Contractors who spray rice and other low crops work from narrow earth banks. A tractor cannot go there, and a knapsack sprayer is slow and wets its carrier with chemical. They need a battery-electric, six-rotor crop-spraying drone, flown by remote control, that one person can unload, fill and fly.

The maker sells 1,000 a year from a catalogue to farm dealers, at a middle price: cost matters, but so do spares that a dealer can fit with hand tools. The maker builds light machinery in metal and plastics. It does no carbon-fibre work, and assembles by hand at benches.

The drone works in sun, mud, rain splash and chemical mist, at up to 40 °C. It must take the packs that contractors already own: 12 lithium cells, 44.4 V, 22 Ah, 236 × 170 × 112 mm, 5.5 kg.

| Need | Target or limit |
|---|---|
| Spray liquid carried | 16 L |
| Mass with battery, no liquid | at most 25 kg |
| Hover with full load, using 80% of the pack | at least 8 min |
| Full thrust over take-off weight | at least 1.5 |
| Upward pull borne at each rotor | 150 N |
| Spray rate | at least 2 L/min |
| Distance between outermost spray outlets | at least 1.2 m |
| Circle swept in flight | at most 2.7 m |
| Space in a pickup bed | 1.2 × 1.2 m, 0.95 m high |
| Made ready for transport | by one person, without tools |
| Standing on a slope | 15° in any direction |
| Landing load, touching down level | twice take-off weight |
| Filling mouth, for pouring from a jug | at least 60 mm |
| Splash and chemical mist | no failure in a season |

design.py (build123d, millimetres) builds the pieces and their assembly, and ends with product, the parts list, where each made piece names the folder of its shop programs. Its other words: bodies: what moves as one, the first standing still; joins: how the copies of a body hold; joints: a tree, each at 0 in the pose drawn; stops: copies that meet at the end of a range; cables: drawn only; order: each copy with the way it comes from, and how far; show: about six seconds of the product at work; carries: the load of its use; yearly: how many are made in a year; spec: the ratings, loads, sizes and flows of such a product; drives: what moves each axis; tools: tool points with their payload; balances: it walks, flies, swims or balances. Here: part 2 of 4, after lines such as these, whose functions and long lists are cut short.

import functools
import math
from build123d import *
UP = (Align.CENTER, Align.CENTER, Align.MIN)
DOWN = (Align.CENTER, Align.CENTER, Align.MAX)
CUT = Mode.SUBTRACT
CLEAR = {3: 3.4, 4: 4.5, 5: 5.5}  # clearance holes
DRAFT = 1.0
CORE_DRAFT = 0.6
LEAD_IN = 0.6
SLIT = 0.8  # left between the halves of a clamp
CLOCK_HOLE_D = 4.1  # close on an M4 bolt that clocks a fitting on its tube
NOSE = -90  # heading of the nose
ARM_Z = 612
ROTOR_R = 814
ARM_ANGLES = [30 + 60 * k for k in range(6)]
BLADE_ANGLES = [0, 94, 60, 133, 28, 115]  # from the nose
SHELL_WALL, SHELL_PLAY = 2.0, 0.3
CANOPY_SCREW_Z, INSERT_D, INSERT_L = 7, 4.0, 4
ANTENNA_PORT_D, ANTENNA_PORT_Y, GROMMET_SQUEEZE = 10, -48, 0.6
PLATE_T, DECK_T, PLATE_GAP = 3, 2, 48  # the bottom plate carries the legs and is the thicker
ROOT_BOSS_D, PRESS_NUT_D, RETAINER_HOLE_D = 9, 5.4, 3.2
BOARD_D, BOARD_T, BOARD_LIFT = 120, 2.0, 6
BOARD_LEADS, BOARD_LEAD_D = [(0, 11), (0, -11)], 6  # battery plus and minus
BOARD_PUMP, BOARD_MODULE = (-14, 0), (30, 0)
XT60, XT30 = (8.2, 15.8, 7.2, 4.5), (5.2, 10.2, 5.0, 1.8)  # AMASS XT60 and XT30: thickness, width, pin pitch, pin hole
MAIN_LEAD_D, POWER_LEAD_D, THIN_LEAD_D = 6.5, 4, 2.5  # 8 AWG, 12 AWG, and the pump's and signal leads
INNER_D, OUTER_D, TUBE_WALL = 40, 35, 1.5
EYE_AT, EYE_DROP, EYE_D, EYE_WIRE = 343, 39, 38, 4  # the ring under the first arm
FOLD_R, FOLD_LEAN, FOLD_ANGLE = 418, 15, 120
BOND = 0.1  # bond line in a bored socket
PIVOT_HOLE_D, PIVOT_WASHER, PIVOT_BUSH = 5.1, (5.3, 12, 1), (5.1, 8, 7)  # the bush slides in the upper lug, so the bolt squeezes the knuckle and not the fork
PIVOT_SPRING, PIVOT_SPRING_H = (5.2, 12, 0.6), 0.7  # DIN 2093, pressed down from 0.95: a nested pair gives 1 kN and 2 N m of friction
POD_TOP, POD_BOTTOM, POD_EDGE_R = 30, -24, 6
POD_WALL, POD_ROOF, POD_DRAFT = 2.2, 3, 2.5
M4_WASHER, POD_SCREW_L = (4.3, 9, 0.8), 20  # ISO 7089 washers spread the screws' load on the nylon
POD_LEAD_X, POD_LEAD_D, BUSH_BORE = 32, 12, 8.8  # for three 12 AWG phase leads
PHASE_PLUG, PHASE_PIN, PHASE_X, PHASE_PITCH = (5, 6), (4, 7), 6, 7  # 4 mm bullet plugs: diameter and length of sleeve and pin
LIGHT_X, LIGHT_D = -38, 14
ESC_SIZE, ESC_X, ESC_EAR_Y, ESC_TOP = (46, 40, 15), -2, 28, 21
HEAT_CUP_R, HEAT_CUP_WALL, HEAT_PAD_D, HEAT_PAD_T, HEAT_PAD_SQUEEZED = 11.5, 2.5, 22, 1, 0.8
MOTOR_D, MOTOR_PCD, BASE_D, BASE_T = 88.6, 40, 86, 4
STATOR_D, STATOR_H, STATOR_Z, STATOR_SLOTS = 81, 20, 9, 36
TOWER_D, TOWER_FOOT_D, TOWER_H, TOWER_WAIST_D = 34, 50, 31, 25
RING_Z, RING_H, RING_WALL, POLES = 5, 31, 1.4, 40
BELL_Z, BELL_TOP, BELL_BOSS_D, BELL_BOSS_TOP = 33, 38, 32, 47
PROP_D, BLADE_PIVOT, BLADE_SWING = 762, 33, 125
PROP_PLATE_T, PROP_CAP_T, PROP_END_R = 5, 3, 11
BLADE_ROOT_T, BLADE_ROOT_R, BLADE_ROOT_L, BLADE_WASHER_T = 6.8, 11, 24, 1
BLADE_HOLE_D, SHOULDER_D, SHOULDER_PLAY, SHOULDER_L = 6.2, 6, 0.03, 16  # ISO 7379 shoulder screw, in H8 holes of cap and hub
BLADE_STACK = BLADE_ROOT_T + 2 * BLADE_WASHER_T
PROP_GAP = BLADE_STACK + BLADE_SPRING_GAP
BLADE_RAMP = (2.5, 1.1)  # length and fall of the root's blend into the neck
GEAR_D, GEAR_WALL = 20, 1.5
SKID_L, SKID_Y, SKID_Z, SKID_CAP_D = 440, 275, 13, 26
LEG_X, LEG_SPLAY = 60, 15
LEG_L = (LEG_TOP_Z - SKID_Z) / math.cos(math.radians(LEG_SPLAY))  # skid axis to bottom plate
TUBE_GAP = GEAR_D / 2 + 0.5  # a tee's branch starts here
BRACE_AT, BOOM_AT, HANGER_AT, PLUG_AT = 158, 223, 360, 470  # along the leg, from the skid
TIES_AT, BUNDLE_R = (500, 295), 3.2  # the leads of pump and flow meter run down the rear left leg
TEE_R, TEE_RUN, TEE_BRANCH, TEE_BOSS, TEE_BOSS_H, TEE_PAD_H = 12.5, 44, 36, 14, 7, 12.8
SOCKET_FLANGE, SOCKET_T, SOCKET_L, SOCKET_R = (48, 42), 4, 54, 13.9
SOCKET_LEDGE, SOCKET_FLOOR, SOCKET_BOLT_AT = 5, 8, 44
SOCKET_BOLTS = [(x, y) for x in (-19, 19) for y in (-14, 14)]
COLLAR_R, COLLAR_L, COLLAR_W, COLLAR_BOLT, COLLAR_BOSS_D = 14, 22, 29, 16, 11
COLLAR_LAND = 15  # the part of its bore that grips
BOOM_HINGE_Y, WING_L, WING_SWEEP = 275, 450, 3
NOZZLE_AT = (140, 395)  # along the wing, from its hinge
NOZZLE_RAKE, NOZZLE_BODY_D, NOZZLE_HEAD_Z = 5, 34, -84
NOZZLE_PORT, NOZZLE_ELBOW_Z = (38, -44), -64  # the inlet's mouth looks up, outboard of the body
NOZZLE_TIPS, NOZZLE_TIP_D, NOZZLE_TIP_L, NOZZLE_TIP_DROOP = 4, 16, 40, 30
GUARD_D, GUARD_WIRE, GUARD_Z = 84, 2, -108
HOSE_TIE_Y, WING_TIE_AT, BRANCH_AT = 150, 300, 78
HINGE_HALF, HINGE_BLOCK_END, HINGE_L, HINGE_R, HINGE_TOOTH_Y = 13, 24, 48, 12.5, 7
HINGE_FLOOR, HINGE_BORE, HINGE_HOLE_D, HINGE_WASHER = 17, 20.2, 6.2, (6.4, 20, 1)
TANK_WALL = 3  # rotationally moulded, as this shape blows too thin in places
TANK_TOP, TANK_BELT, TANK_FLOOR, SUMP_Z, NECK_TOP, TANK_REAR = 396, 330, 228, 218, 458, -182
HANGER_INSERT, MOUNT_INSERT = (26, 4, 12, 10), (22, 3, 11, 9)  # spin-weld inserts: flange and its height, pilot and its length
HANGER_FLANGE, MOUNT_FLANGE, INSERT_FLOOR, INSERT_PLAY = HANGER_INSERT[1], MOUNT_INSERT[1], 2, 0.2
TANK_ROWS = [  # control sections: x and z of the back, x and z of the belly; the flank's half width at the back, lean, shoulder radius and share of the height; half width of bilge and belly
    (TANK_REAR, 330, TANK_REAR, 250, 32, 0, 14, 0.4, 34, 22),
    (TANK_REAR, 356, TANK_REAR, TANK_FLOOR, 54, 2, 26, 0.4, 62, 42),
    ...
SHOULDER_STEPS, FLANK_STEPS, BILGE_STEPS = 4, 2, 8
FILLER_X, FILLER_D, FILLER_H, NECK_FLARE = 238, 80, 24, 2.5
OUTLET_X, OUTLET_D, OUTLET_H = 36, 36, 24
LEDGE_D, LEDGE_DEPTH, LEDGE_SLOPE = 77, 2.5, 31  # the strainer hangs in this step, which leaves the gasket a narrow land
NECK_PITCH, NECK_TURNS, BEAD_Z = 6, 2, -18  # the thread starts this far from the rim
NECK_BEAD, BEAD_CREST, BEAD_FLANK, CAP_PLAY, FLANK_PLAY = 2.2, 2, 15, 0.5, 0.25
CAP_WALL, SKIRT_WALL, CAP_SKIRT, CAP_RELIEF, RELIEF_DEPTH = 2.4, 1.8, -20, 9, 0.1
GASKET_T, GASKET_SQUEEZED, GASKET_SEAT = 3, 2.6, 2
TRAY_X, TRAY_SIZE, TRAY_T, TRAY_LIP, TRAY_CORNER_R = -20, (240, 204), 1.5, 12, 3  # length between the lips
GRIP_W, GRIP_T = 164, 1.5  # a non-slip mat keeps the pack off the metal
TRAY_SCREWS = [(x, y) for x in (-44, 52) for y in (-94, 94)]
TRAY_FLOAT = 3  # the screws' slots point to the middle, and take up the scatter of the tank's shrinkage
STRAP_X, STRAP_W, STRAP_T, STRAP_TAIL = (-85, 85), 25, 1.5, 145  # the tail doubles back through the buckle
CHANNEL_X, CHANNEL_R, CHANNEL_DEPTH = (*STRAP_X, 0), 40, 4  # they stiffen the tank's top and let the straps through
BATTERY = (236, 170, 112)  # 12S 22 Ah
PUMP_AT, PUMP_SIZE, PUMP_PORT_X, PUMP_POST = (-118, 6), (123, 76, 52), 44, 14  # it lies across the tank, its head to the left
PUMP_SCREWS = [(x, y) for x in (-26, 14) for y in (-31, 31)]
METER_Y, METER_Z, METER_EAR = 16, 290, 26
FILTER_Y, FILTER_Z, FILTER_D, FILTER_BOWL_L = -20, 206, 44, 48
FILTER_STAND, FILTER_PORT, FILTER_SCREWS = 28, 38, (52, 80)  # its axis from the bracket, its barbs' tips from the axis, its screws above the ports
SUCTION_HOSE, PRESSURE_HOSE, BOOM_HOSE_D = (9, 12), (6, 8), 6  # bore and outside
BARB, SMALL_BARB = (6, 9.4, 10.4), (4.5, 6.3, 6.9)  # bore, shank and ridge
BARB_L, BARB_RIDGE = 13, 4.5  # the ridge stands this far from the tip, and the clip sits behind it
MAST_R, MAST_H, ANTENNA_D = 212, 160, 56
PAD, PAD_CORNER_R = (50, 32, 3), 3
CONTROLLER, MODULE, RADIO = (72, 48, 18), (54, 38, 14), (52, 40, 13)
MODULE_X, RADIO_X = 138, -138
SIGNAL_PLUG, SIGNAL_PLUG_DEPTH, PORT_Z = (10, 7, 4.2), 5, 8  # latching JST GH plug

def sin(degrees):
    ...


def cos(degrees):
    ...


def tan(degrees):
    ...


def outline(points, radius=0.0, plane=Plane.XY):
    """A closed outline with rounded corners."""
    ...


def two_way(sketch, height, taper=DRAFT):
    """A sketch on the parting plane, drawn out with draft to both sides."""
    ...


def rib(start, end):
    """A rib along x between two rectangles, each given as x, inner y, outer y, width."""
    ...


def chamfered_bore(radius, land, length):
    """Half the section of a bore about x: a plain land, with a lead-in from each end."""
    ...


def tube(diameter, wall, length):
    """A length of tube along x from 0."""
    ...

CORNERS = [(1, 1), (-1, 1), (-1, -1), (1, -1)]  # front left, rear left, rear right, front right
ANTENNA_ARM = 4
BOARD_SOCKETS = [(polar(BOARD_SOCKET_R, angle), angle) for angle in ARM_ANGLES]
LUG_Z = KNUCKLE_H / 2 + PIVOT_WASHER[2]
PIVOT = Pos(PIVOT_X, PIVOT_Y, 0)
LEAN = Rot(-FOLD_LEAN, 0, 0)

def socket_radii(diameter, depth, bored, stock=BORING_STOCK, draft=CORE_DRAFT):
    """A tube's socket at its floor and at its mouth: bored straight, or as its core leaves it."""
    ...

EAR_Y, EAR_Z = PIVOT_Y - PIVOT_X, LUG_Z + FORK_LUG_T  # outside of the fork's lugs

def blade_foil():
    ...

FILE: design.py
def make_blade_ccw():
    ramp = [(BLADE_ROOT_L - BLADE_RAMP[0], BLADE_ROOT_T / 2), (BLADE_ROOT_L, BLADE_ROOT_T / 2), (BLADE_ROOT_L, BLADE_ROOT_T / 2 - BLADE_RAMP[1])]
    with BuildPart() as p:
        with BuildSketch(mode=Mode.PRIVATE) as root:
            Circle(BLADE_ROOT_R)
            Rectangle(BLADE_ROOT_L, 2 * BLADE_ROOT_R, align=(Align.MIN, Align.CENTER))
        add(two_way(root.sketch, BLADE_ROOT_T / 2))
        for way in (1, -1):  # the root is cored from both sides
            with BuildSketch(Plane.XY.offset(way * BLADE_ROOT_T / 2)):
                Circle(BLADE_ROOT_R - 2.5)
                Rectangle(BLADE_ROOT_L - 3, 2 * BLADE_ROOT_R - 6, align=(Align.MIN, Align.CENTER))
                Circle(BLADE_HOLE_D / 2 + 2.9, mode=CUT)
            extrude(amount=BLADE_ROOT_T / 2 - 2.25, dir=(0, 0, -way), mode=CUT)
            extrude(outline([(x, way * z) for x, z in ramp], plane=Plane.XZ), amount=BLADE_ROOT_R, both=True, mode=CUT)
        add(blade_foil())
        Hole(BLADE_HOLE_D / 2)
    return p.part


def make_blade_cw():
    with BuildPart() as p:
        add(make_blade_ccw())
        mirror(about=Plane.XZ, mode=Mode.REPLACE)
    return p.part


# ---------------------------------------------------------------- landing gear and boom

LEG_TUBE_L = LEG_L - SOCKET_FLOOR - TUBE_GAP
BRACE_L = 2 * (LEG_X - TUBE_GAP)
BOOM_L = 2 * (BOOM_HINGE_Y - HINGE_FLOOR)
TEE_BOLTS = [(-TEE_BOSS, TEE_BOSS), (TEE_BOSS, TEE_BOSS)]
COLLAR_PINS = [Pos(COLLAR_BOLT, 0, 0) * Rot(-90 * way, 0, 0) for way in (1, -1)]  # the bolt hole widens to both ends
SOCKET_PLATE = Plane.XY.rotated((-LEG_SPLAY, 0, 0))  # the bottom plate's underside, seen from the leg


def make_leg():
    with BuildPart() as p:
        add(tube(GEAR_D, GEAR_WALL, LEG_TUBE_L))
        with Locations((LEG_L - SOCKET_BOLT_AT - TUBE_GAP, 0, 0)):
            Cylinder(CLOCK_HOLE_D / 2, 2 * GEAR_D, mode=CUT)
        with Locations(Plane.XZ):
            with Locations((BRACE_AT - TUBE_GAP, 0)):
                Hole(CLEAR[3] / 2)
    return p.part


def make_skid():
    with BuildPart() as p:
        add(tube(GEAR_D, GEAR_WALL, SKID_L))
        with Locations(*[(SKID_L / 2 + a * LEG_X, 0) for a in (1, -1)]):
            Hole(CLEAR[3] / 2)
    return p.part


def make_side_brace():
    return tube(GEAR_D, GEAR_WALL, BRACE_L)


def make_boom_centre():
    return tube(GEAR_D, GEAR_WALL, BOOM_L)


def make_boom_wing():
    return tube(GEAR_D, GEAR_WALL, WING_L - HINGE_FLOOR)


def make_leg_socket(machined=True):
    """The leg runs down along -z; the flange leans by the leg's splay."""
    seat, lean = GEAR_D / 2 + BOND, tan(CORE_DRAFT)
    floor, mouth = socket_radii(GEAR_D, SOCKET_L - SOCKET_FLOOR, machined)
    with BuildPart() as p:
        extrude(outline([(x * SOCKET_FLANGE[0] / 2, y * SOCKET_FLANGE[1] / 2) for x, y in CORNERS], 5, Plane.XY.offset(8)), amount=-20, taper=DRAFT)
        split(bisect_by=SOCKET_PLATE.offset(-SOCKET_T), keep=Keep.TOP)
        revolve(outline([(0, 6), (SOCKET_R, 6), (SOCKET_R - (SOCKET_L + 6) * lean, -SOCKET_L), (0, -SOCKET_L)], plane=Plane.XZ))
        with Locations(*[Rot(0, 0, angle) * Rot(0, 90, 0) for angle in (0, 180)]):  # gussets
            add(rib((-6, 10, 20.5, 3.2), (22, 10, SOCKET_R - 1, 2.4)))
        split(bisect_by=SOCKET_PLATE, keep=Keep.BOTTOM)
        revolve(outline([(0, 8), (seat + 0.8, 8), (seat + 0.5, -SOCKET_LEDGE), (seat - 1.7, -SOCKET_LEDGE), (seat - 1.6, -SOCKET_FLOOR), (floor, -SOCKET_FLOOR),
                         (mouth, LEAD_IN - SOCKET_L), (mouth + LEAD_IN, -SOCKET_L), (0, -SOCKET_L)], plane=Plane.XZ), mode=CUT)
        if machined:
            with Locations(SOCKET_PLATE):
                with Locations(*SOCKET_BOLTS):
                    Cylinder(CLEAR[4] / 2, 2 * SOCKET_T + 2, mode=CUT)
            with Locations(Plane.YZ):
                with Locations((0, -SOCKET_BOLT_AT)):
                    Cylinder(CLOCK_HOLE_D / 2, 40, mode=CUT)
    return p.part


def make_tee_half():
    """Half of a split tee: the run lies along x, the branch along y."""
    with BuildPart() as p:
        with Locations(Plane.YZ):
            Cylinder(TEE_R, TEE_RUN + 2)
        with Locations(Plane.ZX):
            Cylinder(TEE_R - 0.1, TEE_BRANCH + 1, align=UP)
        extrude(outline([(-TEE_RUN / 2, -20), (TEE_RUN / 2, -20), (TEE_RUN / 2, TEE_BRANCH), (-TEE_RUN / 2, TEE_BRANCH)]), amount=20, taper=2, mode=Mode.INTERSECT)
        extrude(outline([(-20, 5), (20, 5), (20, 16), (11, 30), (-11, 30), (-20, 16)]), amount=3, taper=2)
        Cone(4.2, 3.6, TEE_PAD_H, align=UP)
        with Locations(*TEE_BOLTS):
            Cone(3.8, 3.6, TEE_BOSS_H, align=UP)
        with Locations(*[(x, y, TEE_BOSS_H) for x, y in TEE_BOLTS]):
            Cone(3.3, 3.5, 8, align=UP, mode=CUT)
        with Locations(Plane.YZ):
            Cylinder(GEAR_D / 2, TEE_RUN + 4, mode=CUT)
        with Locations(Plane.ZX):
            Cylinder(GEAR_D / 2 - 0.01, TEE_BRANCH + 2, align=UP, mode=CUT)
        with Locations(*TEE_BOLTS, (0, 0)):
            Hole(CLEAR[3] / 2)
        split(bisect_by=Plane.XY.offset(SLIT / 2), keep=Keep.TOP)
    return p.part


def make_tube_collar():
    """A slit collar about z; one M5 bolt along y pinches it and fastens what it carries."""
    with BuildPart() as p:
        with BuildSketch(mode=Mode.PRIVATE) as plan:
            Circle(COLLAR_R)
            with Locations((COLLAR_BOLT, 0)):
                RectangleRounded(15, 8.6, 2)
        add(two_way(plan.sketch, COLLAR_L / 2))
        with Locations(Plane.XZ):
            with Locations((COLLAR_BOLT, 0)):
                Cylinder(COLLAR_BOSS_D / 2, COLLAR_W)
        with Locations(*COLLAR_PINS):
            Cone(CLEAR[5] / 2 - 0.1, CLEAR[5] / 2 + 0.05, COLLAR_W / 2, align=UP, mode=CUT)
        side = [(SLIT + 0.2, -COLLAR_L), (SLIT - 0.1, 0), (SLIT + 0.2, COLLAR_L)]
        extrude(outline(side + [(-y, z) for y, z in reversed(side)], plane=Plane.YZ), amount=2 * COLLAR_BOLT, dir=(1, 0, 0), mode=CUT)
        revolve(Rot(0, -90, 0) * chamfered_bore(GEAR_D / 2, COLLAR_LAND, COLLAR_L), mode=CUT)
    return p.part


def hinge_plan(end):
    """A knuckle's plan as far as x = end: its tooth meets the other knuckle when the wing is spread, its flank when it is folded."""
    tooth = [((y * sin(WING_SWEEP) - HINGE_HALF) / cos(WING_SWEEP), y) for y in (HINGE_HALF, HINGE_TOOTH_Y)]
    with BuildSketch() as s:
        with BuildLine():
            Polyline((0, -HINGE_R), (4, -HINGE_HALF), (end, -HINGE_HALF), (end, HINGE_HALF), *tooth, (-HINGE_R, 0))
            CenterArc((0, 0), HINGE_R, 180, 90)
        make_face()
    return s.sketch


def make_boom_knuckle():
    """Half of a wing hinge: two of them lap over a friction washer."""
    with BuildPart() as p:
        extrude(hinge_plan(HINGE_BLOCK_END), amount=HINGE_HALF, both=True)
        with Locations((0, 0, HINGE_WASHER[2] / 2)):
            Box(2 * HINGE_HALF, 3 * HINGE_HALF, 2 * HINGE_HALF, align=DOWN, mode=CUT)
        with Locations(Plane.YZ.offset(HINGE_L)):
            Cylinder(HINGE_R, HINGE_L - HINGE_BLOCK_END, align=DOWN)
            Cylinder(HINGE_BORE / 2, HINGE_L - HINGE_FLOOR, align=DOWN, mode=CUT)
        chamfer(p.edges(Select.LAST).filter_by(GeomType.CIRCLE).sort_by(Axis.X)[-1], LEAD_IN)
        Hole(HINGE_HOLE_D / 2)
    return p.part


# ---------------------------------------------------------------- tank


def leg_at(a, b, along):
    """On a leg: z up the leg, y outboard. a is 1 at the front, b is 1 on the left."""
    return Pos(a * LEG_X, b * SKID_Y, SKID_Z) * Rot(0, 0, 90 - 90 * b) * Rot(LEG_SPLAY, 0, 0) * Pos(0, 0, along)


HANGERS = [leg_at(a, b, HANGER_AT) * Rot(0, 0, 90 + 90 * a * b) for a, b in CORNERS]
HANGER_SEATS = [leg_at(a, b, HANGER_AT) * Pos(-a * b * COLLAR_BOLT, -COLLAR_W / 2 - HANGER_FLANGE, 0) * Rot(-90, 0, 0) for a, b in CORNERS]
TRAY_SEATS = [Pos(TRAY_X + x, y, TANK_TOP) for x, y in TRAY_SCREWS]
PUMP = Pos(*PUMP_AT, TANK_FLOOR - MOUNT_FLANGE - PUMP_POST) * Rot(0, 0, 90)
PUMP_SEATS = [PUMP * Pos(x, y, MOUNT_FLANGE + PUMP_POST) * Rot(180, 0, 0) for x, y in PUMP_SCREWS]
METER_SEATS = [Pos(TANK_REAR, METER_Y, METER_Z + way * METER_EAR) * Rot(0, -90, 0) for way in (1, -1)]
FILTER_SEATS = [Pos(TANK_REAR, FILTER_Y, FILTER_Z + z) * Rot(0, -90, 0) for z in FILTER_SCREWS]
MOUNT_SEATS = TRAY_SEATS + PUMP_SEATS + METER_SEATS + FILTER_SEATS
FILLER = Pos(FILLER_X, 0, NECK_TOP + FILLER_H)  # on the rim, z out of the tank
OUTLET = Pos(OUTLET_X, 0, SUMP_Z - OUTLET_H) * Rot(180, 0, 0)
TANK_INSERTS = [(seat, HANGER_INSERT) for seat in HANGER_SEATS] + [(seat, MOUNT_INSERT) for seat in MOUNT_SEATS]


def bead(neck, height, crest, z, turns):
    """A right-hand trapezoidal thread round a neck, rising from z."""
    root, tip = neck / 2 - 0.4, neck / 2 + height
    foot = crest + 2 * (tip - root) * tan(BEAD_FLANK)
    with BuildPart() as p:
        with BuildLine() as path:
            Helix(NECK_PITCH, NECK_PITCH / 2, neck / 2, center=(0, 0, z))
        half = sweep(outline([(root, z - foot / 2), (tip, z - crest / 2), (tip, z + crest / 2), (root, z + foot / 2)], plane=Plane.XZ), path.line, is_frenet=True, mode=Mode.PRIVATE)
        for k in range(round(2 * turns)):
            add(Pos(0, 0, k * NECK_PITCH / 2) * Rot(0, 0, 180 * k) * half)
    return p.part


def eased(rows):
    """Cuts the corners of a run of rows."""
    return [[u + (v - u) * share for u, v in zip(a, b)] for a, b in zip(rows, rows[1:]) for share in (0.25, 0.75)]


def tank_side(back_x, back_z, belly_x, belly_z, half, lean, shoulder, belt, bilge, belly):
    """Points down the left side of a section: round the shoulder, along the straight flank, and round the bilge."""
    back = Vector(back_x, 0, back_z)
    down = Vector(belly_x, 0, belly_z) - back

    def at(y, share):
        return back + down * share + Vector(0, y, 0)

    def flank(share):
        return at(half + share * down.length * tan(lean), share)

    curves = [(Edge.make_bezier(at(half - shoulder, 0), flank(0), flank(shoulder / down.length), weights=[1, 0.8, 1]), SHOULDER_STEPS),
              (Edge.make_line(flank(shoulder / down.length), flank(belt)), FLANK_STEPS),
              (Edge.make_bezier(flank(belt), flank(belt + (1 - belt) / 4), at(bilge, 1), at(belly, 1)), BILGE_STEPS)]
    return [curve @ (k / steps) for curve, steps in curves for k in range(steps)] + [at(belly, 1)]


def tank_section(side, before, after, inset):
    """A closed section, drawn in by inset square to the skin, which runs from the side before to the side after."""
    top, belt, out = SHOULDER_STEPS, SHOULDER_STEPS + FLANK_STEPS, Vector(0, 1, 0)
    ways = [out, *(b - a for a, b in zip(side, side[2:])), -out]
    ways[top] = ways[belt] = side[belt] - side[top]
    points = [at + way.cross(b - a).normalized() * inset for at, way, a, b in zip(side, ways, before, after)]
    flank = (points[belt] - points[top]).normalized()
    left = [Edge.make_spline(run, [start * (run[1] - run[0]).length, end * (run[-1] - run[-2]).length], parameters=list(range(len(run))), scale=False)
            for run, start, end in ((points[:top + 1], out, flank), (points[top:belt + 1], flank, flank), (points[belt:], flank, -out))]
    right = [edge.mirror(Plane.XZ) for edge in left]
    return Wire([Edge.make_line(right[0] @ 0, points[0]), *left, Edge.make_line(points[-1], right[-1] @ 1), *reversed(right)])


@functools.cache
def tank_skin(inset):
    """The tank's body, shoulder and filler tower, with the deck's channels and both necks, drawn in by inset."""
    sides = [tank_side(*row) for row in eased(eased(TANK_ROWS))]
    last = len(sides) - 2  # the two sides at each end lie in its flat face
    with BuildPart() as p:
        add(Solid.make_loft([tank_section(sides[k], sides[k - (k < last)], sides[k + (k > 1)], inset) for k in range(1, last + 1)]))
        with Locations(*[Pos(TRAY_X + x, 0, TANK_TOP + CHANNEL_R - CHANNEL_DEPTH) * Rot(90, 0, 0) for x in CHANNEL_X]):
            Cylinder(CHANNEL_R + inset, 2 * SKID_Y, mode=CUT)
        for rim, diameter, height in ((FILLER, FILLER_D, FILLER_H), (OUTLET, OUTLET_D, OUTLET_H)):
            neck, flare = diameter / 2 - inset, NECK_FLARE - height - inset * tan(22.5)
            foot = height + inset + 1 + flare
            with Locations(rim):
                add(revolve(outline([(0, 0), (neck, 0), (neck, flare), (neck + foot, flare - foot), (0, flare - foot - 6)], plane=Plane.XZ), mode=Mode.PRIVATE))
    return p.part


def neck_threads():
    return [rim * Rot(0, 0, 45) * bead(diameter, NECK_BEAD, BEAD_CREST, BEAD_Z, NECK_TURNS) for rim, diameter in ((FILLER, FILLER_D), (OUTLET, OUTLET_D))]


def ledge_z(radius):
    """The strainer's seat, from the filler's rim: it slopes as the cutter's lips do."""
    return -LEDGE_DEPTH - (LEDGE_D / 2 - radius) * tan(LEDGE_SLOPE)


def filler_step():
    with BuildPart() as p:
        revolve(outline([(0, 0), (LEDGE_D / 2, 0), (LEDGE_D / 2, -LEDGE_DEPTH), (0, ledge_z(0))], plane=Plane.XZ))
    return p.part


def make_tank():
    """Each blind insert is spun into a drilled hole, and its flange welds to the skin all round."""
    with BuildPart() as p:
        add(tank_skin(0))
        add(neck_threads())
        add(tank_skin(TANK_WALL), mode=CUT)
        for seat, (_, _, pilot, length) in TANK_INSERTS:
            with Locations(seat):
                Cylinder(pilot / 2, length, mode=CUT)
        with Locations(FILLER):
            add(filler_step(), mode=CUT)
    return p.part


def cap_radii(neck):
    """Crest and root of a cap's thread."""
    return neck / 2 + CAP_PLAY, neck / 2 + NECK_BEAD + CAP_PLAY


GROOVE_TIP = BEAD_CREST + 2 * (FLANK_PLAY - CAP_PLAY * tan(BEAD_FLANK))  # width of the thread's groove at its root


def screw_cap(neck, ribs, machined):
    """A cap over a neck's rim at z = 0, with grip ribs; its thread and the thread's relief are cut, not moulded."""
    (crest, root), roof, skirt = cap_radii(neck), GASKET_SQUEEZED, CAP_SKIRT
    outside = root + SKIRT_WALL
    bore = [(crest, roof), (crest, skirt + LEAD_IN), (crest + LEAD_IN, skirt)] if machined else [(crest - 0.3, roof), (crest - 0.05, skirt)]
    with BuildPart() as p:
        revolve(outline([(0, roof), *bore, (outside + 0.25, skirt), (outside, roof + CAP_WALL - 1), (outside - 1, roof + CAP_WALL), (0, roof + CAP_WALL)], plane=Plane.XZ))
        with Locations(*[Rot(0, 0, 360 * k / ribs) * Rot(0, -90, 0) for k in range(ribs)]):
            add(rib((skirt, root + 1, outside + 1.6, 2.4), (roof, root + 1, outside + 0.8, 1.8)))
        if machined:
            with Locations((0, 0, roof - GASKET_SEAT)):
                Cylinder(root + RELIEF_DEPTH, CAP_RELIEF, align=DOWN, mode=CUT)
            with Locations(Rot(0, 0, 45)):  # screwed home, the cap bears on the bead's underside
                add(bead(neck, NECK_BEAD + CAP_PLAY, GROOVE_TIP, BEAD_Z + FLANK_PLAY - 0.05 - NECK_PITCH, NECK_TURNS + 1), mode=CUT)
    return p.part


def make_filler_cap(machined=True):
    with BuildPart() as p:
        add(screw_cap(FILLER_D, 24, machined))
        Hole(3)  # for the vent valve
    return p.part


def barb(size):
    """A hose spigot that stands under its tip at z = 0."""
    _, shank, ridge = size
    with BuildPart() as p:
        revolve(outline([(0, 0), (shank / 2 - 0.4, 0), (ridge / 2, 0.5 - BARB_RIDGE), (ridge / 2, -BARB_RIDGE), (shank / 2, -BARB_RIDGE - 0.3), (shank / 2, -BARB_L), (0, -BARB_L)], plane=Plane.XZ))
    return p.part


OUTLET_TIP = GASKET_SQUEEZED + CAP_WALL + BARB_L


def make_outlet_cap(machined=True):
    with BuildPart() as p:
        add(screw_cap(OUTLET_D, 12, machined))
        with Locations((0, 0, OUTLET_TIP)):
            add(barb(BARB))
        Cone(BARB[0] / 2 + 0.2, BARB[0] / 2, OUTLET_TIP, align=UP, mode=CUT)
    return p.part


def gasket_sizes(neck):
    return neck - 2 * TANK_WALL - 3, 2 * cap_radii(neck)[0] + 0.3  # snug in the cap


def gasket(neck):
    bore, outside = gasket_sizes(neck)
    with BuildPart() as p:
        Cylinder(outside / 2, GASKET_T, align=UP)
        Hole(bore / 2)
    return p.part


def make_filler_gasket():
    return gasket(FILLER_D)


def make_outlet_gasket():
    return gasket(OUTLET_D)


STRAP_SLOTS = [(x, way * (BATTERY[1] + STRAP_T) / 2) for x in STRAP_X for way in (1, -1)]
TRAY_SLOTS = [(22 * k, y) for k in range(-4, 5) for y in (-38, 38)]
TRAY_FLOOR_L = TRAY_SIZE[0] - 2 * TRAY_T  # between the bends, whose inside radius is one thickness


def tray_openings():
    with BuildSketch() as s:
        with Locations(*STRAP_SLOTS):
            SlotOverall(STRAP_W + 7, 6)
        with Locations(*TRAY_SLOTS):
            SlotOverall(56, 10, rotation=90)
        for x, y in TRAY_SCREWS:
            with Locations((x, y)):
                SlotCenterToCenter(TRAY_FLOAT, CLEAR[4], rotation=math.degrees(math.atan2(y, x)))
    return s.sketch


def make_battery_tray():
    """A lip at each end holds the pack fore and aft; the straps hold it down and sideways."""
    with BuildPart() as p:
        with BuildSketch(Plane.XZ):
            RectangleRounded(TRAY_SIZE[0] + 2 * TRAY_T, 4 * TRAY_LIP, 2 * TRAY_T, align=(Align.CENTER, Align.MIN))
            with Locations((0, TRAY_T)):
                RectangleRounded(TRAY_SIZE[0], 4 * TRAY_LIP, TRAY_T, align=(Align.CENTER, Align.MIN), mode=CUT)
        extrude(amount=TRAY_SIZE[1] / 2, both=True)
        split(bisect_by=Plane.XY.offset(TRAY_T + TRAY_LIP), keep=Keep.BOTTOM)
        fillet(p.edges().group_by(Axis.Z)[-1].filter_by(Axis.X), TRAY_CORNER_R)
        extrude(tray_openings(), amount=TRAY_T, mode=CUT)
    return p.part


# ---------------------------------------------------------------- bought parts

CAP_HEAD = {3: 5.5, 4: 7, 5: 8.5, 6: 10}
BUTTON_HEAD = {3: (5.7, 1.65), 4: (7.6, 2.2), 5: (9.5, 2.75)}
HEX_KEY = {3: 2.5, 4: 3, 5: 4, 6: 5}
LOCK_NUT = {3: (5.5, 2.4, 4), 4: (7, 3.2, 5), 5: (8, 4.7, 6.2), 6: (10, 5.2, 7)}


def key_socket(across, top):
    with BuildSketch(Plane.XY.offset(top)) as s:
        RegularPolygon(across / 2, 6, major_radius=False)
    return s.sketch


def make_cap_screw(d, length):
    with BuildPart() as p:
        Cylinder(CAP_HEAD[d] / 2, d, align=UP)
        Cylinder(d / 2, length, align=DOWN)
        extrude(key_socket(HEX_KEY[d], d), amount=-0.55 * d, mode=CUT)
    return p.part


def make_washer_screw(length):
    """An M4 cap screw whose captive washer bears at z = 0."""
    with BuildPart() as p:
        Cylinder(M4_WASHER[1] / 2, M4_WASHER[2], align=UP)
        with Locations((0, 0, M4_WASHER[2])):
            add(make_cap_screw(4, length))
    return p.part


def make_button_screw(d, length):
    across, high = BUTTON_HEAD[d]
    with BuildPart() as p:
        with BuildSketch(Plane.XZ):
            with BuildLine():
                Polyline((0.4 * d, high), (0, high), (0, -length), (d / 2, -length), (d / 2, 0), (across / 2, 0), (across / 2, 0.15 * high))
                RadiusArc((across / 2, 0.15 * high), (0.4 * d, high), -d)
            make_face()
        revolve()
        extrude(key_socket(HEX_KEY[d] - 0.5, high), amount=-0.35 * d, mode=CUT)
    return p.part


def make_tapping_screw():
    with BuildPart() as p:
        revolve(outline([(0, 2.4), (1.8, 2.4), (2.75, 1.4), (2.75, 0), (1.45, 0), (1.45, -10.7), (0.3, -13), (0, -13)], plane=Plane.XZ))
    return p.part


def make_lock_nut(d):
    across, nut, high = LOCK_NUT[d]
    with BuildPart() as p:
        extrude(key_socket(across, 0), amount=nut)
        Cylinder(0.46 * across, high, align=UP)
        Hole(d / 2)
    return p.part


def make_press_nut():
    """Its knurled shank is pressed into a plate at z = 0."""
    with BuildPart() as p:
        Cylinder(3.95, 2, align=UP)
        Cylinder(PRESS_NUT_D / 2, 0.9, align=DOWN)
        Hole(2)
    return p.part


def make_ring(bore, outside, high):
    """Washers, bearing rings, hose ends and their clips, standing on z = 0."""
    with BuildPart() as p:
        Cylinder(outside / 2, high, align=UP)
        Hole(bore / 2)
    return p.part


def make_insert():
    with BuildPart() as p:
        Cylinder(INSERT_D / 2, INSERT_L, align=DOWN)
        Hole(1.5)
    return p.part


def make_tank_insert(d, size):
    """A polyethylene spin-weld fitting round a blind brass thread, drawn as one, simplified; its flange lies on the tank's skin at z = 0."""
    flange, high, pilot, length = size
    with BuildPart() as p:
        Cylinder(flange / 2, high, align=UP)
        chamfer(p.edges().sort_by(Axis.Z)[-1], 1)
        Cylinder((pilot - INSERT_PLAY) / 2, length, align=DOWN)
        chamfer(p.edges().sort_by(Axis.Z)[0], LEAD_IN)
        with Locations((0, 0, high)):
            Cylinder(d / 2, high + length - INSERT_FLOOR, align=DOWN, mode=CUT)
    return p.part

def make_standoff(length):
    with BuildPart() as p:
        extrude(key_socket(5.5, 0), amount=length)
        Hole(1.5)
    return p.part


def make_board_post():
    """A male-female hexagon spacer."""
    with BuildPart() as p:
        extrude(key_socket(5.5, 0), amount=BOARD_LIFT)
        Cylinder(1.5, 8, align=DOWN)
        with Locations((0, 0, BOARD_LIFT)):
            Cylinder(1.5, BOARD_LIFT - 1, align=DOWN, mode=CUT)
    return p.part


def make_shoulder_screw():  # ISO 7379
    with BuildPart() as p:
        Cylinder(5, 4.5, align=UP)
        Cylinder((SHOULDER_D - SHOULDER_PLAY) / 2, SHOULDER_L, align=DOWN)
        Cylinder(2.5, SHOULDER_L + 9.5, align=DOWN)
        extrude(key_socket(3, 4.5), amount=-2.5, mode=CUT)
    return p.part


def make_disc_spring(bore, outside, thick, high):  # DIN 2093
    with BuildPart() as p:
        revolve(outline([(outside / 2, 0), (outside / 2, thick), (bore / 2, high), (bore / 2, high - thick)], plane=Plane.XZ))
    return p.part


def make_arm_ring():
    """An eye on a band clamp for the 40 mm tube along x."""
    with BuildPart() as p:
        with Locations(Plane.YZ):
            Cylinder(INNER_D / 2 + 2, 18)
        with Locations((0, 0, INNER_D / 2 + 3)):  # the band's screw lug
            Box(12, 8, 7)
        with Locations((0, 0, -INNER_D / 2 - 2)):
            Box(10, 8, 6)
        with Locations(Pos(0, 0, -EYE_DROP) * Rot(90, 0, 0)):
            Torus((EYE_D - EYE_WIRE) / 2, EYE_WIRE / 2)
        with Locations(Plane.YZ):
            Cylinder(INNER_D / 2, 2 * EYE_D, mode=CUT)
    return p.part


def make_grommet(bore, port, wall):
    """Its groove, from z = 0 to wall, sits in a port."""
    with BuildPart() as p:
        lip, barb = port / 2 + 3.5, port / 2 + 1.2
        revolve(outline([(bore / 2, -2.5), (port / 2, -2.5), (barb, -0.8), (barb, 0), (port / 2, 0), (port / 2, wall), (lip, wall), (lip, wall + 2), (lip - 2, wall + 3.5), (bore / 2, wall + 3.5)], plane=Plane.XZ))
    return p.part


POWER_LEADS = [(at, MAIN_LEAD_D) for at in BOARD_LEADS] + [((BOARD_PUMP[0], way * XT30[2] / 2), THIN_LEAD_D) for way in (1, -1)]
SIGNAL_LEADS = [((0, way * 2), THIN_LEAD_D) for way in (1, -1)]


def make_sealing_grommet(port, leads):
    """A blind grommet, pierced so that it grips each lead."""
    with BuildPart() as p:
        add(make_grommet(0, port + GROMMET_SQUEEZE, SHELL_WALL))
        for at, diameter in leads:
            with Locations(at):
                Hole(diameter / 2)
    return p.part


def make_lead_bush():
    """Its flange lies under the pod's roof at z = 0; the phase leads pass through it."""
    with BuildPart() as p:
        Cylinder(POD_LEAD_D / 2 + 1.5, 1.5, align=DOWN)
        Cylinder((POD_LEAD_D + GROMMET_SQUEEZE) / 2, POD_ROOF + BASE_T, align=UP)
        Hole(BUSH_BORE / 2)
    return p.part


def make_heat_pad():
    with BuildPart() as p:
        Cylinder(HEAT_PAD_D / 2, HEAT_PAD_T, align=UP)
    return p.part


def make_stator():
    """Laminated core with 36 wound teeth."""
    with BuildPart() as p:
        with BuildSketch(Plane.XY.offset(STATOR_Z)):
            Circle(STATOR_D / 2)
            Circle(TOWER_D / 2 + 0.02, mode=CUT)
            with PolarLocations(STATOR_D / 2, STATOR_SLOTS, 180 / STATOR_SLOTS):
                Rectangle(28, 0.8, mode=CUT)
        extrude(amount=STATOR_H)
        with BuildSketch(Plane.XY.offset(STATOR_Z - 3)):
            with PolarLocations(33, STATOR_SLOTS):
                Rectangle(11, 3.8)
        extrude(amount=STATOR_H + 6)
    return p.part


def make_magnet_ring():
    """Steel yoke with 40 bonded magnets."""
    yoke = MOTOR_D / 2 - RING_WALL + 0.02
    with BuildPart() as p:
        with BuildSketch(Plane.XY.offset(RING_Z)):
            Circle(MOTOR_D / 2)
            Circle(yoke, mode=CUT)
        extrude(amount=RING_H)
        with BuildSketch(Plane.XY.offset(STATOR_Z - 1)):
            with PolarLocations(yoke - 0.85, POLES):
                Rectangle(2.2, 5.4)
        extrude(amount=STATOR_H + 2)
    return p.part


def potted_box(size, edge=3):
    with BuildPart() as p:
        Box(*size, align=UP)
        fillet(p.edges().filter_by(Axis.Z), edge)
        chamfer(p.edges().group_by(Axis.Z)[-1], 1)
    return p.part


def ports(size, *places):
    """Sockets in the sides of a case, each given as the side's heading and the distance along it; x points out."""
    return [Rot(0, 0, heading) * Pos(size[heading % 180 // 90] / 2, along, PORT_Z) for heading, along in places]


THROTTLE_PORTS = ports(CONTROLLER, *[(heading, along) for heading in (90, 270) for along in (-22, 0, 22)])
ANTENNA_IN, SUPPLY_IN, RADIO_IN, PUMP_OUT, METER_IN = ports(CONTROLLER, (270, 11), (0, -8), (180, 8), (180, -6), (180, -16))
SUPPLY_OUT, RADIO_OUT = ports(MODULE, (180, 8))[0], ports(RADIO, (0, -8))[0]
UNIT_PORTS = [[*THROTTLE_PORTS, ANTENNA_IN, SUPPLY_IN, RADIO_IN, PUMP_OUT, METER_IN], [SUPPLY_OUT], [RADIO_OUT]]


def make_unit(size, sockets):
    """The case of the flight controller, the power module or the receiver."""
    with BuildPart() as p:
        add(potted_box(size))
        with Locations(*sockets):
            Box(2 * SIGNAL_PLUG_DEPTH, *SIGNAL_PLUG[1:], mode=CUT)
    return p.part


def make_signal_plug():
    with BuildPart() as p:
        with Locations((SIGNAL_PLUG[0] / 2 - SIGNAL_PLUG_DEPTH, 0, 0)):
            Box(SIGNAL_PLUG[0], SIGNAL_PLUG[1] + 0.04, SIGNAL_PLUG[2])
        with Locations((2.5, 0, SIGNAL_PLUG[2] / 2)):  # latch
            Box(4, 3, 1.2, align=UP)
    return p.part


PHASE_SOCKETS = [(PHASE_X, k * PHASE_PITCH) for k in (-1, 0, 1)]


def make_speed_controller():
    with BuildPart() as p:
        with Locations((0, 0, -ESC_SIZE[2])):
            add(potted_box(ESC_SIZE))
            with Locations(*PHASE_SOCKETS):
                Cylinder(PHASE_PIN[0] / 2, PHASE_PIN[1] + 1, align=UP, mode=CUT)
        with BuildSketch(Plane.XY.offset(-2)):
            SlotCenterToCenter(2 * ESC_EAR_Y, 9, rotation=90)
        extrude(amount=2)
        with Locations((0, ESC_EAR_Y), (0, -ESC_EAR_Y)):
            Hole(CLEAR[3] / 2)
    return p.part


def make_phase_plug():
    """Its sprung pin stands in a socket whose mouth is at z = 0."""
    with BuildPart() as p:
        Cylinder(PHASE_PLUG[0] / 2, PHASE_PLUG[1], align=DOWN)
        Cylinder(PHASE_PIN[0] / 2 + 0.02, PHASE_PIN[1], align=UP)
        chamfer(p.edges().sort_by(Axis.Z)[-1], LEAD_IN)
    return p.part


def make_light():
    """Its flange lies on the pod's floor at z = 0, its lens below."""
    with BuildPart() as p:
        Cylinder(LIGHT_D / 2 + 3, 4, align=UP)
        Cylinder(LIGHT_D / 2 - 0.15, 11, align=DOWN)
        fillet(p.edges().group_by(Axis.Z)[0], 6)
    return p.part


def make_board_socket(plug, high):
    """The keyed half that is soldered to the board."""
    with BuildPart() as p:
        extrude(plug_plan(plug, 0), amount=high)
        extrude(Pos(0, 0, high) * plug_plan(plug, 0.8), amount=-high / 2, mode=CUT)
    return p.part


def make_lead_plug(plug, high):
    with BuildPart() as p:
        extrude(plug_plan(plug, 0), amount=high)
        extrude(plug_plan(plug, 0.78), amount=-high / 2)
    return p.part


def plug_plan(plug, inset):
    x, y = plug[0] / 2 - inset, plug[1] / 2 - inset
    return outline([(-x, y), (-x, 0.6 * x - y), (-0.4 * x, -y), (0.4 * x, -y), (x, 0.6 * x - y), (x, y)])


MAIN_PLUG_AT, MAIN_PLUG = (32, -COLLAR_W / 2 - 8, 22), (30, 16, 28)  # from the collar on the leg
MAIN_FUSE_AT, MAIN_FUSE, FUSE_TAB = (-10, -COLLAR_W / 2 - 3, -7), (74, 24, 30), (40, 3, 14)  # its rear end, outboard face and floor, from the same collar


def make_battery_socket():
    """Anti-spark socket with a fixing tab."""
    x, y, z = MAIN_PLUG_AT
    with BuildPart() as p:
        with Locations((x - MAIN_PLUG[0] / 2, y, z)):
            Box(*MAIN_PLUG)
        with Locations((COLLAR_BOLT, -COLLAR_W / 2 - 1.5, 2)):
            Box(16, 3, 20)
        with Locations((x, y, z)):
            Box(20, MAIN_PLUG[1] - 3, MAIN_PLUG[2] - 3, mode=CUT)
        with Locations(Plane.XZ):
            with Locations((COLLAR_BOLT, 0)):
                Hole(CLEAR[5] / 2)
    return p.part


def make_main_fuse():
    """A bolted fuse in its sealed holder, ahead of the battery socket; its tab shares the socket's bolt."""
    corner = (Align.MAX, Align.MAX, Align.MIN)
    with BuildPart() as p:
        with Locations(MAIN_FUSE_AT):
            Box(*MAIN_FUSE, align=corner)
        with Locations((COLLAR_BOLT + 8, *MAIN_FUSE_AT[1:])):
            Box(*FUSE_TAB, align=corner)
        with Locations(Plane.XZ):
            with Locations((COLLAR_BOLT, 0)):
                Hole(CLEAR[5] / 2)
    return p.part


def make_battery_plug():
    with BuildPart() as p:
        Box(*MAIN_PLUG, align=(Align.MIN, Align.CENTER, Align.CENTER))
        Box(20, MAIN_PLUG[1] - 2.96, MAIN_PLUG[2] - 2.96)
    return p.part


def make_antenna():
    """Satellite receiver and compass on a mast, with its clamp for the 40 mm tube along x."""
    with BuildPart() as p:
        with Locations(Plane.YZ):
            Cylinder(INNER_D / 2 + 2.5, 16)
        Cylinder(7, 44, align=UP)
        Cylinder(3, MAST_H, align=UP)
        with BuildSketch(Plane.XZ):
            with BuildLine():
                Polyline((0, MAST_H + 14), (0, MAST_H - 10), (6, MAST_H - 10), (12, MAST_H - 2), (ANTENNA_D / 2 - 2, MAST_H), (ANTENNA_D / 2, MAST_H + 3), (ANTENNA_D / 2, MAST_H + 8))
                RadiusArc((ANTENNA_D / 2, MAST_H + 8), (0, MAST_H + 14), -70)
            make_face()
        revolve()
        with Locations((0, 0, -INNER_D / 2 - 4)):
            Box(16, 8, 10)
        with Locations(Plane.YZ):
            Cylinder(INNER_D / 2, 20, mode=CUT)
    return p.part


def make_battery():
    with BuildPart() as p:
        Box(*BATTERY, align=UP)
        fillet(p.edges(), 4)
    return p.part


def make_grip_mat():
    """It lines the tray's floor, at z = 0, and both lips."""
    with BuildPart() as p:
        with BuildSketch(Plane.XZ):
            RectangleRounded(TRAY_SIZE[0], 4 * TRAY_LIP, TRAY_T, align=(Align.CENTER, Align.MIN))
            with Locations((0, GRIP_T)):
                Rectangle(TRAY_SIZE[0] - 2 * GRIP_T, 4 * TRAY_LIP, align=(Align.CENTER, Align.MIN), mode=CUT)
        extrude(amount=GRIP_W / 2, both=True)
        split(bisect_by=Plane.XY.offset(TRAY_LIP), keep=Keep.BOTTOM)
    return p.part


def make_strap():
    """Round the battery, whose underside is at z = 0, and under the tray, with its buckle and doubled tail on top."""
    buckle, below = BATTERY[1] / 2 - 15, GRIP_T + TRAY_T
    with BuildPart() as p:
        with BuildSketch(Plane.YZ):
            with Locations((0, (BATTERY[2] - below) / 2)):
                RectangleRounded(BATTERY[1] + 2 * STRAP_T, BATTERY[2] + below + 2 * STRAP_T, 1 + STRAP_T)
                RectangleRounded(BATTERY[1], BATTERY[2] + below, 1, mode=CUT)
            with Locations((buckle, BATTERY[2] + STRAP_T)):
                Rectangle(STRAP_TAIL, STRAP_T, align=(Align.MAX, Align.MIN))
        extrude(amount=STRAP_W / 2, both=True)
        with BuildSketch(Plane.XY.offset(BATTERY[2])):
            with Locations((0, buckle)):
                RectangleRounded(STRAP_W + 6, 14, 3)
                Rectangle(STRAP_W, 8, mode=CUT)
        extrude(amount=3 * STRAP_T)
    return p.part


PUMP_AXIS_Z, PUMP_FOOT_T, PUMP_BELL_L = -PUMP_SIZE[2] / 2, 2.5, 24
PUMP_BARBS = [Pos(PUMP_PORT_X, way * PUMP_SIZE[1] / 2, PUMP_AXIS_Z) * Rot(-90 * way, 0, 0) for way in (1, -1)]  # inlet and outlet
PUMP_COVER = (26, 26, 10)  # over the controller, on the head's end


def make_pump():
    """Finned motor housing, diaphragm head with its valve chambers, and barbs, under a foot plate at z = 0 that hangs from four posts."""
    rear, front = -PUMP_SIZE[0] / 2, PUMP_SIZE[0] / 2
    with BuildPart() as p:
        with Locations((PUMP_PORT_X - 2, 0, PUMP_AXIS_Z)):
            Box(2 * (front - PUMP_PORT_X + 2), PUMP_SIZE[1] - 2 * BARB_L, PUMP_SIZE[2] - 2)
        fillet(p.edges().filter_by(Axis.X), 10)
        with Locations(Plane.YZ.offset(rear + PUMP_BELL_L + 0.3)):
            with Locations((0, PUMP_AXIS_Z)):
                Cylinder(24, 70, align=UP)
                Cylinder(4, PUMP_BELL_L - 6, align=DOWN)
                with PolarLocations(24, 7, 200, 140, endpoint=True):
                    Box(5, 2.5, 58, align=UP)
        with BuildSketch(Plane.XY.offset(-PUMP_FOOT_T)):
            with Locations((-6, 0)):
                RectangleRounded(54, PUMP_SIZE[1] - 2, 6)
        extrude(amount=PUMP_FOOT_T)
        with Locations(Plane.YZ.offset(front)):  # the head's cover screws
            with Locations((0, PUMP_AXIS_Z)):
                with GridLocations(34, 34, 2, 2):
                    Cylinder(2.75, 2, align=UP)
                add(potted_box(PUMP_COVER))
        with Locations(*[(PUMP_PORT_X - 2, way * 11, PUMP_AXIS_Z) for way in (1, -1)]):
            Cylinder(9.5, PUMP_SIZE[2] / 2 + 3, align=DOWN)
        with Locations(*PUMP_SCREWS):
            Cylinder(5.5, PUMP_POST, align=UP)
        for tip, size in zip(PUMP_BARBS, (BARB, SMALL_BARB)):
            with Locations(tip):
                add(barb(size))
                Cylinder(size[0] / 2, PUMP_SIZE[1] / 2, align=DOWN, mode=CUT)
        with Locations(*PUMP_SCREWS):
            Cylinder(CLEAR[4] / 2, 2 * PUMP_POST, mode=CUT)
    return p.part


def make_pump_rotor():
    with BuildPart() as p:
        with Locations(Plane.YZ.offset(-PUMP_SIZE[0] / 2)):
            with Locations((0, PUMP_AXIS_Z)):
                Cylinder(21, PUMP_BELL_L, align=UP)
            with Locations((0, PUMP_AXIS_Z, 6)):
                Cylinder(4.03, PUMP_BELL_L, align=UP, mode=CUT)
    return p.part


METER_PORT = (12, 30, 16)
METER_BARBS = [Pos(METER_PORT[0], way * METER_PORT[1], METER_PORT[2]) * Rot(-90 * way, 0, 0) for way in (1, -1)]


def make_flow_meter():
    with BuildPart() as p:
        Cylinder(19, 26, align=UP)
        chamfer(p.edges().group_by(Axis.Z)[-1], 2)
        with BuildSketch():
            SlotCenterToCenter(2 * METER_EAR, 12, rotation=90)
        extrude(amount=PUMP_FOOT_T)
        with Locations((0, METER_EAR), (0, -METER_EAR)):
            Hole(CLEAR[4] / 2)
        with Locations(*METER_BARBS):
            add(barb(SMALL_BARB))
        with Locations(Plane.XZ):
            with Locations((METER_PORT[0], METER_PORT[2])):
                Cylinder(SMALL_BARB[2] / 2 + 1, 2 * (METER_PORT[1] - BARB_L))
                Cylinder(SMALL_BARB[0] / 2, 2 * METER_PORT[1], mode=CUT)
    return p.part


FILTER_BARBS = [Pos(0, way * FILTER_PORT, 0) * Rot(-90 * way, 0, 0) for way in (-1, 1)]  # inlet and outlet


def make_line_filter():
    """A head with two barbs and a fixing bracket, and the ribbed bowl that unscrews from it; the mesh inside is not drawn"""
    r = FILTER_D / 2
    with BuildPart() as p:
        revolve(outline([(0, 11), (r - 4, 11), (r - 1, 8), (r - 1, -9), (r + 1, -9), (r + 1, -19), (r - 1, -19), (r - 3, -FILTER_BOWL_L), (0, -FILTER_BOWL_L)], plane=Plane.XZ))
        fillet(p.edges().filter_by(GeomType.CIRCLE).sort_by(Axis.Z)[0], 10)
        with Locations((0, 0, -14)):
            with PolarLocations(r + 1, 12, 15):
                Box(3, 3, 10)
        top = FILTER_SCREWS[1] + 8
        extrude(outline([(0, 8), (FILTER_STAND, 8), (FILTER_STAND, top), (FILTER_STAND - PUMP_FOOT_T, top), (FILTER_STAND - PUMP_FOOT_T, FILTER_SCREWS[0] - 10), (0, 11)], plane=Plane.XZ),
                amount=9, both=True)
        with Locations(*FILTER_BARBS):
            add(barb(BARB))
        with Locations(Plane.XZ):
            Cylinder(8, 2 * (FILTER_PORT - BARB_L))
            Cylinder(BARB[0] / 2, 2 * FILTER_PORT, mode=CUT)
        with Locations(Plane.YZ.offset(FILTER_STAND)):
            with Locations(*[(0, z) for z in FILTER_SCREWS]):
                Cylinder(CLEAR[4] / 2, 8, mode=CUT)
    return p.part


HOSE_TEE_R, HOSE_TEE_ARM, PUSH_FIT_DEPTH, BRANCH_Y = 6.5, 22, 14, 7
HOSE_END_L, HOSE_CLIP_W, HOSE_CLIP_T = 12, 6, 0.6


def make_hose_tee():
    with BuildPart() as p:
        with Locations(Plane.XZ):
            Cylinder(HOSE_TEE_R, 2 * HOSE_TEE_ARM)
        Cylinder(HOSE_TEE_R - 0.5, HOSE_TEE_ARM, align=DOWN)
        with Locations(Plane.XZ):
            Cylinder(2, 2 * HOSE_TEE_ARM, mode=CUT)
        Cylinder(PRESSURE_HOSE[0] / 2, HOSE_TEE_ARM, align=DOWN, mode=CUT)
        with Locations(*[Pos(0, way * HOSE_TEE_ARM, 0) * Rot(90, 0, 0) for way in (1, -1)]):
            Cylinder(BOOM_HOSE_D / 2, 2 * PUSH_FIT_DEPTH, mode=CUT)
        with Locations((0, 0, -HOSE_TEE_ARM)):
            Cylinder(PRESSURE_HOSE[1] / 2, 2 * PUSH_FIT_DEPTH, mode=CUT)
    return p.part


def make_hose_branch():
    """A push-fit Y along x: one port inboard, two outboard."""
    ports = [(0, 0, -HOSE_TEE_ARM), (BRANCH_Y, 0, HOSE_TEE_ARM), (-BRANCH_Y, 0, HOSE_TEE_ARM)]
    with BuildPart() as p:
        with BuildSketch(Plane.YZ):
            SlotCenterToCenter(2 * BRANCH_Y, 2 * HOSE_TEE_R - 1)
        extrude(amount=5, both=True)
        with Locations(Plane.YZ):
            with Locations(*[(y, 0, x / 2) for y, _, x in ports]):
                Cylinder(HOSE_TEE_R, HOSE_TEE_ARM)
                Cylinder(2, HOSE_TEE_ARM, mode=CUT)
            with Locations(*ports):
                Cylinder(BOOM_HOSE_D / 2, 2 * PUSH_FIT_DEPTH, mode=CUT)
        Box(4, 2 * BRANCH_Y + 5, 5, mode=CUT)
    return p.part


def make_cable_tie(held):
    """Round a 20 mm tube, at the origin, and what lies under it, of radius held."""
    with BuildPart() as p:
        for grow, mode in ((1, Mode.ADD), (0, CUT)):
            big, small, drop = GEAR_D / 2 + grow, held + grow, GEAR_D / 2 + held
            lean = math.degrees(math.asin((big - small) / drop))
            a, b = (big * cos(lean), -big * sin(lean)), (small * cos(lean), -drop - small * sin(lean))
            with BuildSketch(Plane.XZ):
                with BuildLine():
                    ThreePointArc(a, (0, big), (-a[0], a[1]))
                    Line((-a[0], a[1]), (-b[0], b[1]))
                    ThreePointArc((-b[0], b[1]), (0, -drop - small), b)
                    Line(b, a)
                make_face()
            extrude(amount=2, both=True, mode=mode)
    return p.part


def make_nozzle():
    """Clamp for the 20 mm tube along x, body with an anti-drip valve and a push-fit inlet elbow, and a head of four splayed tips inside a guard ring."""
    r, head, (port_x, port_z), tip = NOZZLE_BODY_D / 2, NOZZLE_HEAD_Z, NOZZLE_PORT, NOZZLE_TIP_D / 2
    tips = [Pos(0, 0, head) * Rot(0, 0, 360 * (k + 0.5) / NOZZLE_TIPS) * Rot(0, 90 + NOZZLE_TIP_DROOP, 0) for k in range(NOZZLE_TIPS)]
    inlet = Pos(0, 0, NOZZLE_ELBOW_Z) * Rot(0, 90, 0)
    with BuildPart() as spout:
        revolve(outline([(0, 8), (5, 8), (5, 24), (tip, 25), (tip, NOZZLE_TIP_L - 5), (3.5, NOZZLE_TIP_L), (0, NOZZLE_TIP_L)], plane=Plane.XZ))
    with BuildPart() as stay:
        with BuildLine(Plane.XZ) as path:
            FilletPolyline((8, head + 4), (GUARD_D / 2, head - 2), (GUARD_D / 2, GUARD_Z + GUARD_WIRE), radius=14)
        with BuildSketch(Plane(path.line @ 0, z_dir=path.line % 0)):
            Circle(GUARD_WIRE / 2)
        sweep()
        with Locations((GUARD_D / 2, 0, GUARD_Z)):
            Box(2 * GUARD_WIRE, 2 * GUARD_WIRE, 2 * GUARD_WIRE)
    with BuildPart() as p:
        revolve(outline([(0, -8), (10, -8), (10, -22), (r, -28), (r, head + 12), (r - 4, head + 9), (r - 4, head - 10), (r - 9, head - 14), (0, head - 14)], plane=Plane.XZ))
        with Locations(Plane.YZ):
            Cylinder(GEAR_D / 2 + 3.5, 24)
        with Locations((0, 0, GEAR_D / 2 + 5)):
            Box(16, 9, 10)
        with Locations(inlet):
            Cylinder(5.5, port_x, align=UP)
            with Locations((-8, 0)):  # the anti-drip valve and its cap
                Cylinder(8, r + 4, align=DOWN)
            with Locations((-8, 0, -r - 2)):
                Cylinder(12, 12, align=DOWN)
        with Locations((port_x, 0, port_z)):
            Cylinder(7, port_z - NOZZLE_ELBOW_Z + 7, align=DOWN)
        with Locations(*tips):
            add(spout.part)
        with PolarLocations(0, NOZZLE_TIPS):
            add(stay.part)
        with Locations(Pos(0, 0, GUARD_Z) * Rot(0, 0, 45)):
            Torus(GUARD_D / 2, GUARD_WIRE / 2)
        with Locations(Plane.YZ):
            Cylinder(GEAR_D / 2, 30, mode=CUT)
        with Locations((port_x, 0, port_z)):
            Cylinder(BOOM_HOSE_D / 2, PUSH_FIT_DEPTH, align=DOWN, mode=CUT)
            Cylinder(2.5, port_z - NOZZLE_ELBOW_Z + 3, align=DOWN, mode=CUT)
        with Locations(inlet):
            Cylinder(2, port_x, align=UP, mode=CUT)
        with Locations((0, 0, head - 6)):
            Cylinder(4, NOZZLE_ELBOW_Z - head + 9, align=UP, mode=CUT)
        for place in tips:
            with Locations(place):
                Cylinder(1, NOZZLE_TIP_L, align=UP, mode=CUT)
    return p.part


def make_skid_cap():
    """The skid's end lies on its floor at z = 0."""
    with BuildPart() as p:
        with Locations((0, 0, -4)):
            Cylinder(SKID_CAP_D / 2, 22, align=UP)
        fillet(p.edges().group_by(Axis.Z)[0], 4)
        Cylinder(GEAR_D / 2 - 0.3, 30, align=UP, mode=CUT)
    return p.part


def make_boom_plug():
    """Its head lies on the wing's end at z = 0."""
    with BuildPart() as p:
        Cylinder(GEAR_D / 2, 3, align=UP)
        fillet(p.edges().group_by(Axis.Z)[-1], 2)
        Cylinder(GEAR_D / 2 - GEAR_WALL + 0.25, 10, align=DOWN)
    return p.part


def make_strainer():
    """A basket that hangs by its flange under the filler's rim at z = 0, and lifts out by the bar across its mouth; its mesh is not drawn"""
    flange, neck, top = LEDGE_D / 2 - 0.2, FILLER_D / 2 - TANK_WALL - 0.5, -1
    with BuildPart() as p:
        revolve(outline([(flange, top), (flange, ledge_z(flange)), (neck, ledge_z(neck)), (neck, -12), (neck - 8, -70), (0, -70), (0, -69.2), (neck - 8.7, -69.2),
                         (neck - 1.2, -12), (neck - 1.2, top)], plane=Plane.XZ))
        with Locations((0, 0, top)):
            Box(2 * neck - 1, 3, 8, align=DOWN)
        with Locations((0, 0, -70)):
            with PolarLocations(17, 6):
                Cylinder(6, 4, mode=CUT)
    return p.part


def make_vent_valve():
    """An umbrella valve in the filler cap's roof, whose underside is at z = 0; it lets air in and no liquid out, and is drawn open"""
    with BuildPart() as p:
        revolve(outline([(0.8, -2), (3, -2), (4.5, 0), (3, 0), (3, CAP_WALL), (7, CAP_WALL), (5, CAP_WALL + 1.5), (0.8, CAP_WALL + 2)], plane=Plane.XZ))
    return p.part


# ---------------------------------------------------------------- where the pieces sit

CRAFT = Rot(0, 0, NOSE)
FLIP = Rot(180, 0, 0)
HUB = Pos(0, 0, ARM_Z)
BOTTOM_PLATE = HUB * Pos(0, 0, -PLATE_GAP / 2 - PLATE_T)
HUB_FLOOR = HUB * Pos(0, 0, -PLATE_GAP / 2)
TOP_PLATE = HUB * Pos(0, 0, PLATE_GAP / 2)
DECK = TOP_PLATE * Pos(0, 0, DECK_T)
BOARD = HUB_FLOOR * Pos(0, 0, BOARD_LIFT)
ARM_SOCKETS = [BOARD * Pos(*at, BOARD_T) * Rot(0, 0, angle) for at, angle in BOARD_SOCKETS]
SMALL_SOCKETS = [BOARD * Pos(*BOARD_PUMP, 0) * Rot(0, 180, 0), BOARD * Pos(*BOARD_MODULE, BOARD_T)]
PADS = [DECK * Pos(x, 0, 0) for x in (0, MODULE_X, RADIO_X)]
AVIONICS = [pad * Pos(0, 0, PAD[2]) for pad in PADS]
SIGNAL_PLUGS = [unit * port for unit, sockets in zip(AVIONICS, UNIT_PORTS) for port in sockets]

ARMS = [HUB * Rot(0, 0, angle) for angle in ARM_ANGLES]
FOLDS = [arm * Pos(FOLD_R, 0, 0) * LEAN for arm in ARMS]
PIVOTS = [fold * PIVOT for fold in FOLDS]
PIVOT_TOP, PIVOT_FOOT = Pos(0, 0, LUG_Z), FLIP * Pos(0, 0, EAR_Z)  # where the bush stands, and the lower lug's underside
PIVOT_SPRINGS = [PIVOT_FOOT * Pos(0, 0, PIVOT_WASHER[2] + k * PIVOT_SPRING[2]) for k in range(2)]
PODS = [arm * Pos(ROTOR_R, 0, 0) for arm in ARMS]
MOTORS = [pod * Pos(0, 0, POD_TOP) for pod in PODS]
LIGHTS = [pod * Pos(LIGHT_X, 0, POD_BOTTOM + POD_WALL) for pod in PODS]
ROTORS = [motor * Rot(0, 0, blade - arm) for motor, blade, arm in zip(MOTORS, BLADE_ANGLES, ARM_ANGLES)]
PROP_CAPS = [rotor * Pos(0, 0, BELL_BOSS_TOP + PROP_PLATE_T + PROP_GAP) for rotor in ROTORS]
BLADES = [[cap * Rot(0, 0, angle) * Pos(BLADE_PIVOT, 0, BLADE_STACK / 2 - PROP_GAP) for angle in (0, 180)] for cap in PROP_CAPS]
ANTENNA = ARMS[ANTENNA_ARM] * Pos(MAST_R, 0, 0)

LEGS = [leg_at(a, b, 0) for a, b in CORNERS]
SOCKET_TUBE_R = SOCKET_R - (SOCKET_BOLT_AT + 2) * tan(CORE_DRAFT)
LEG_BOLTS = [leg * Pos(0, 0, LEG_L - SOCKET_BOLT_AT) * Rot(0, 90 * a * b, 0) for leg, (a, b) in zip(LEGS, CORNERS)]
SKIDS = [Pos(0, b * SKID_Y, SKID_Z) for b in (1, -1)]
SKID_ENDS = [skid * Pos(a * SKID_L / 2, 0, 0) * Rot(0, -90 * a, 0) for skid in SKIDS for a in (1, -1)]
TEES = [leg * Location(Plane((0, 0, 0), (-1, 0, 0), (0, 1, 0))) for leg in LEGS]
TEES += [leg * Location(Plane((0, 0, BRACE_AT), (0, 0, -a * b), (0, 1, 0))) for leg, (a, b) in zip(LEGS, CORNERS)]
PLUG_COLLAR = leg_at(-1, -1, PLUG_AT)
LEG_COLLARS = [leg_at(-1, b, BOOM_AT) * Rot(0, 0, -90) for b in (1, -1)]
BOOM_BOLTS = [Pos((collar * Pos(COLLAR_BOLT, 0, 0)).position + Vector(COLLAR_W / 2, 0, 0)) * Rot(0, 90, 0) for collar in LEG_COLLARS]
BOOM_X, BOOM_Z = COLLAR_W - LEG_X, BOOM_BOLTS[0].position.Z - COLLAR_BOLT
BOOM_COLLARS = [Location(Plane((BOOM_X, bolt.position.Y, BOOM_Z), (0, 0, 1), (0, 1, 0))) for bolt in BOOM_BOLTS]
HINGES = [Pos(BOOM_X, BOOM_HINGE_Y, BOOM_Z) * Rot(0, 0, 90) * FLIP, Pos(BOOM_X, -BOOM_HINGE_Y, BOOM_Z) * Rot(0, 0, -90)]
HINGE_TOPS = [Pos(hinge.position) for hinge in HINGES]
WINGS = [hinge * Rot(0, 0, WING_SWEEP) for hinge in HINGES]
SPARS = [top * Rot(0, 0, b * (90 - WING_SWEEP)) for top, b in zip(HINGE_TOPS, (1, -1))]  # x out along each wing, z up
NOZZLES = [[spar * Pos(at, 0, 0) * Rot(b * NOZZLE_RAKE, 0, 0) for at in NOZZLE_AT] for spar, b in zip(SPARS, (1, -1))]
BRANCHES = [spar * Pos(BRANCH_AT, 0, -GEAR_D / 2 - HOSE_TEE_R) for spar in SPARS]
CABLE_TIES = [Pos(BOOM_X, y, BOOM_Z) for y in (-14, 14)] + [spar * Pos(BRANCH_AT - 12, 0, 0) * Rot(0, 0, 90) for spar in SPARS]
LEAD_TIES = [leg_at(-1, 1, along) * Rot(0, 0, 90) * Rot(90, 0, 0) for along in TIES_AT] + [Pos(BOOM_X, b * HOSE_TIE_Y, BOOM_Z) for b in (1, -1)]
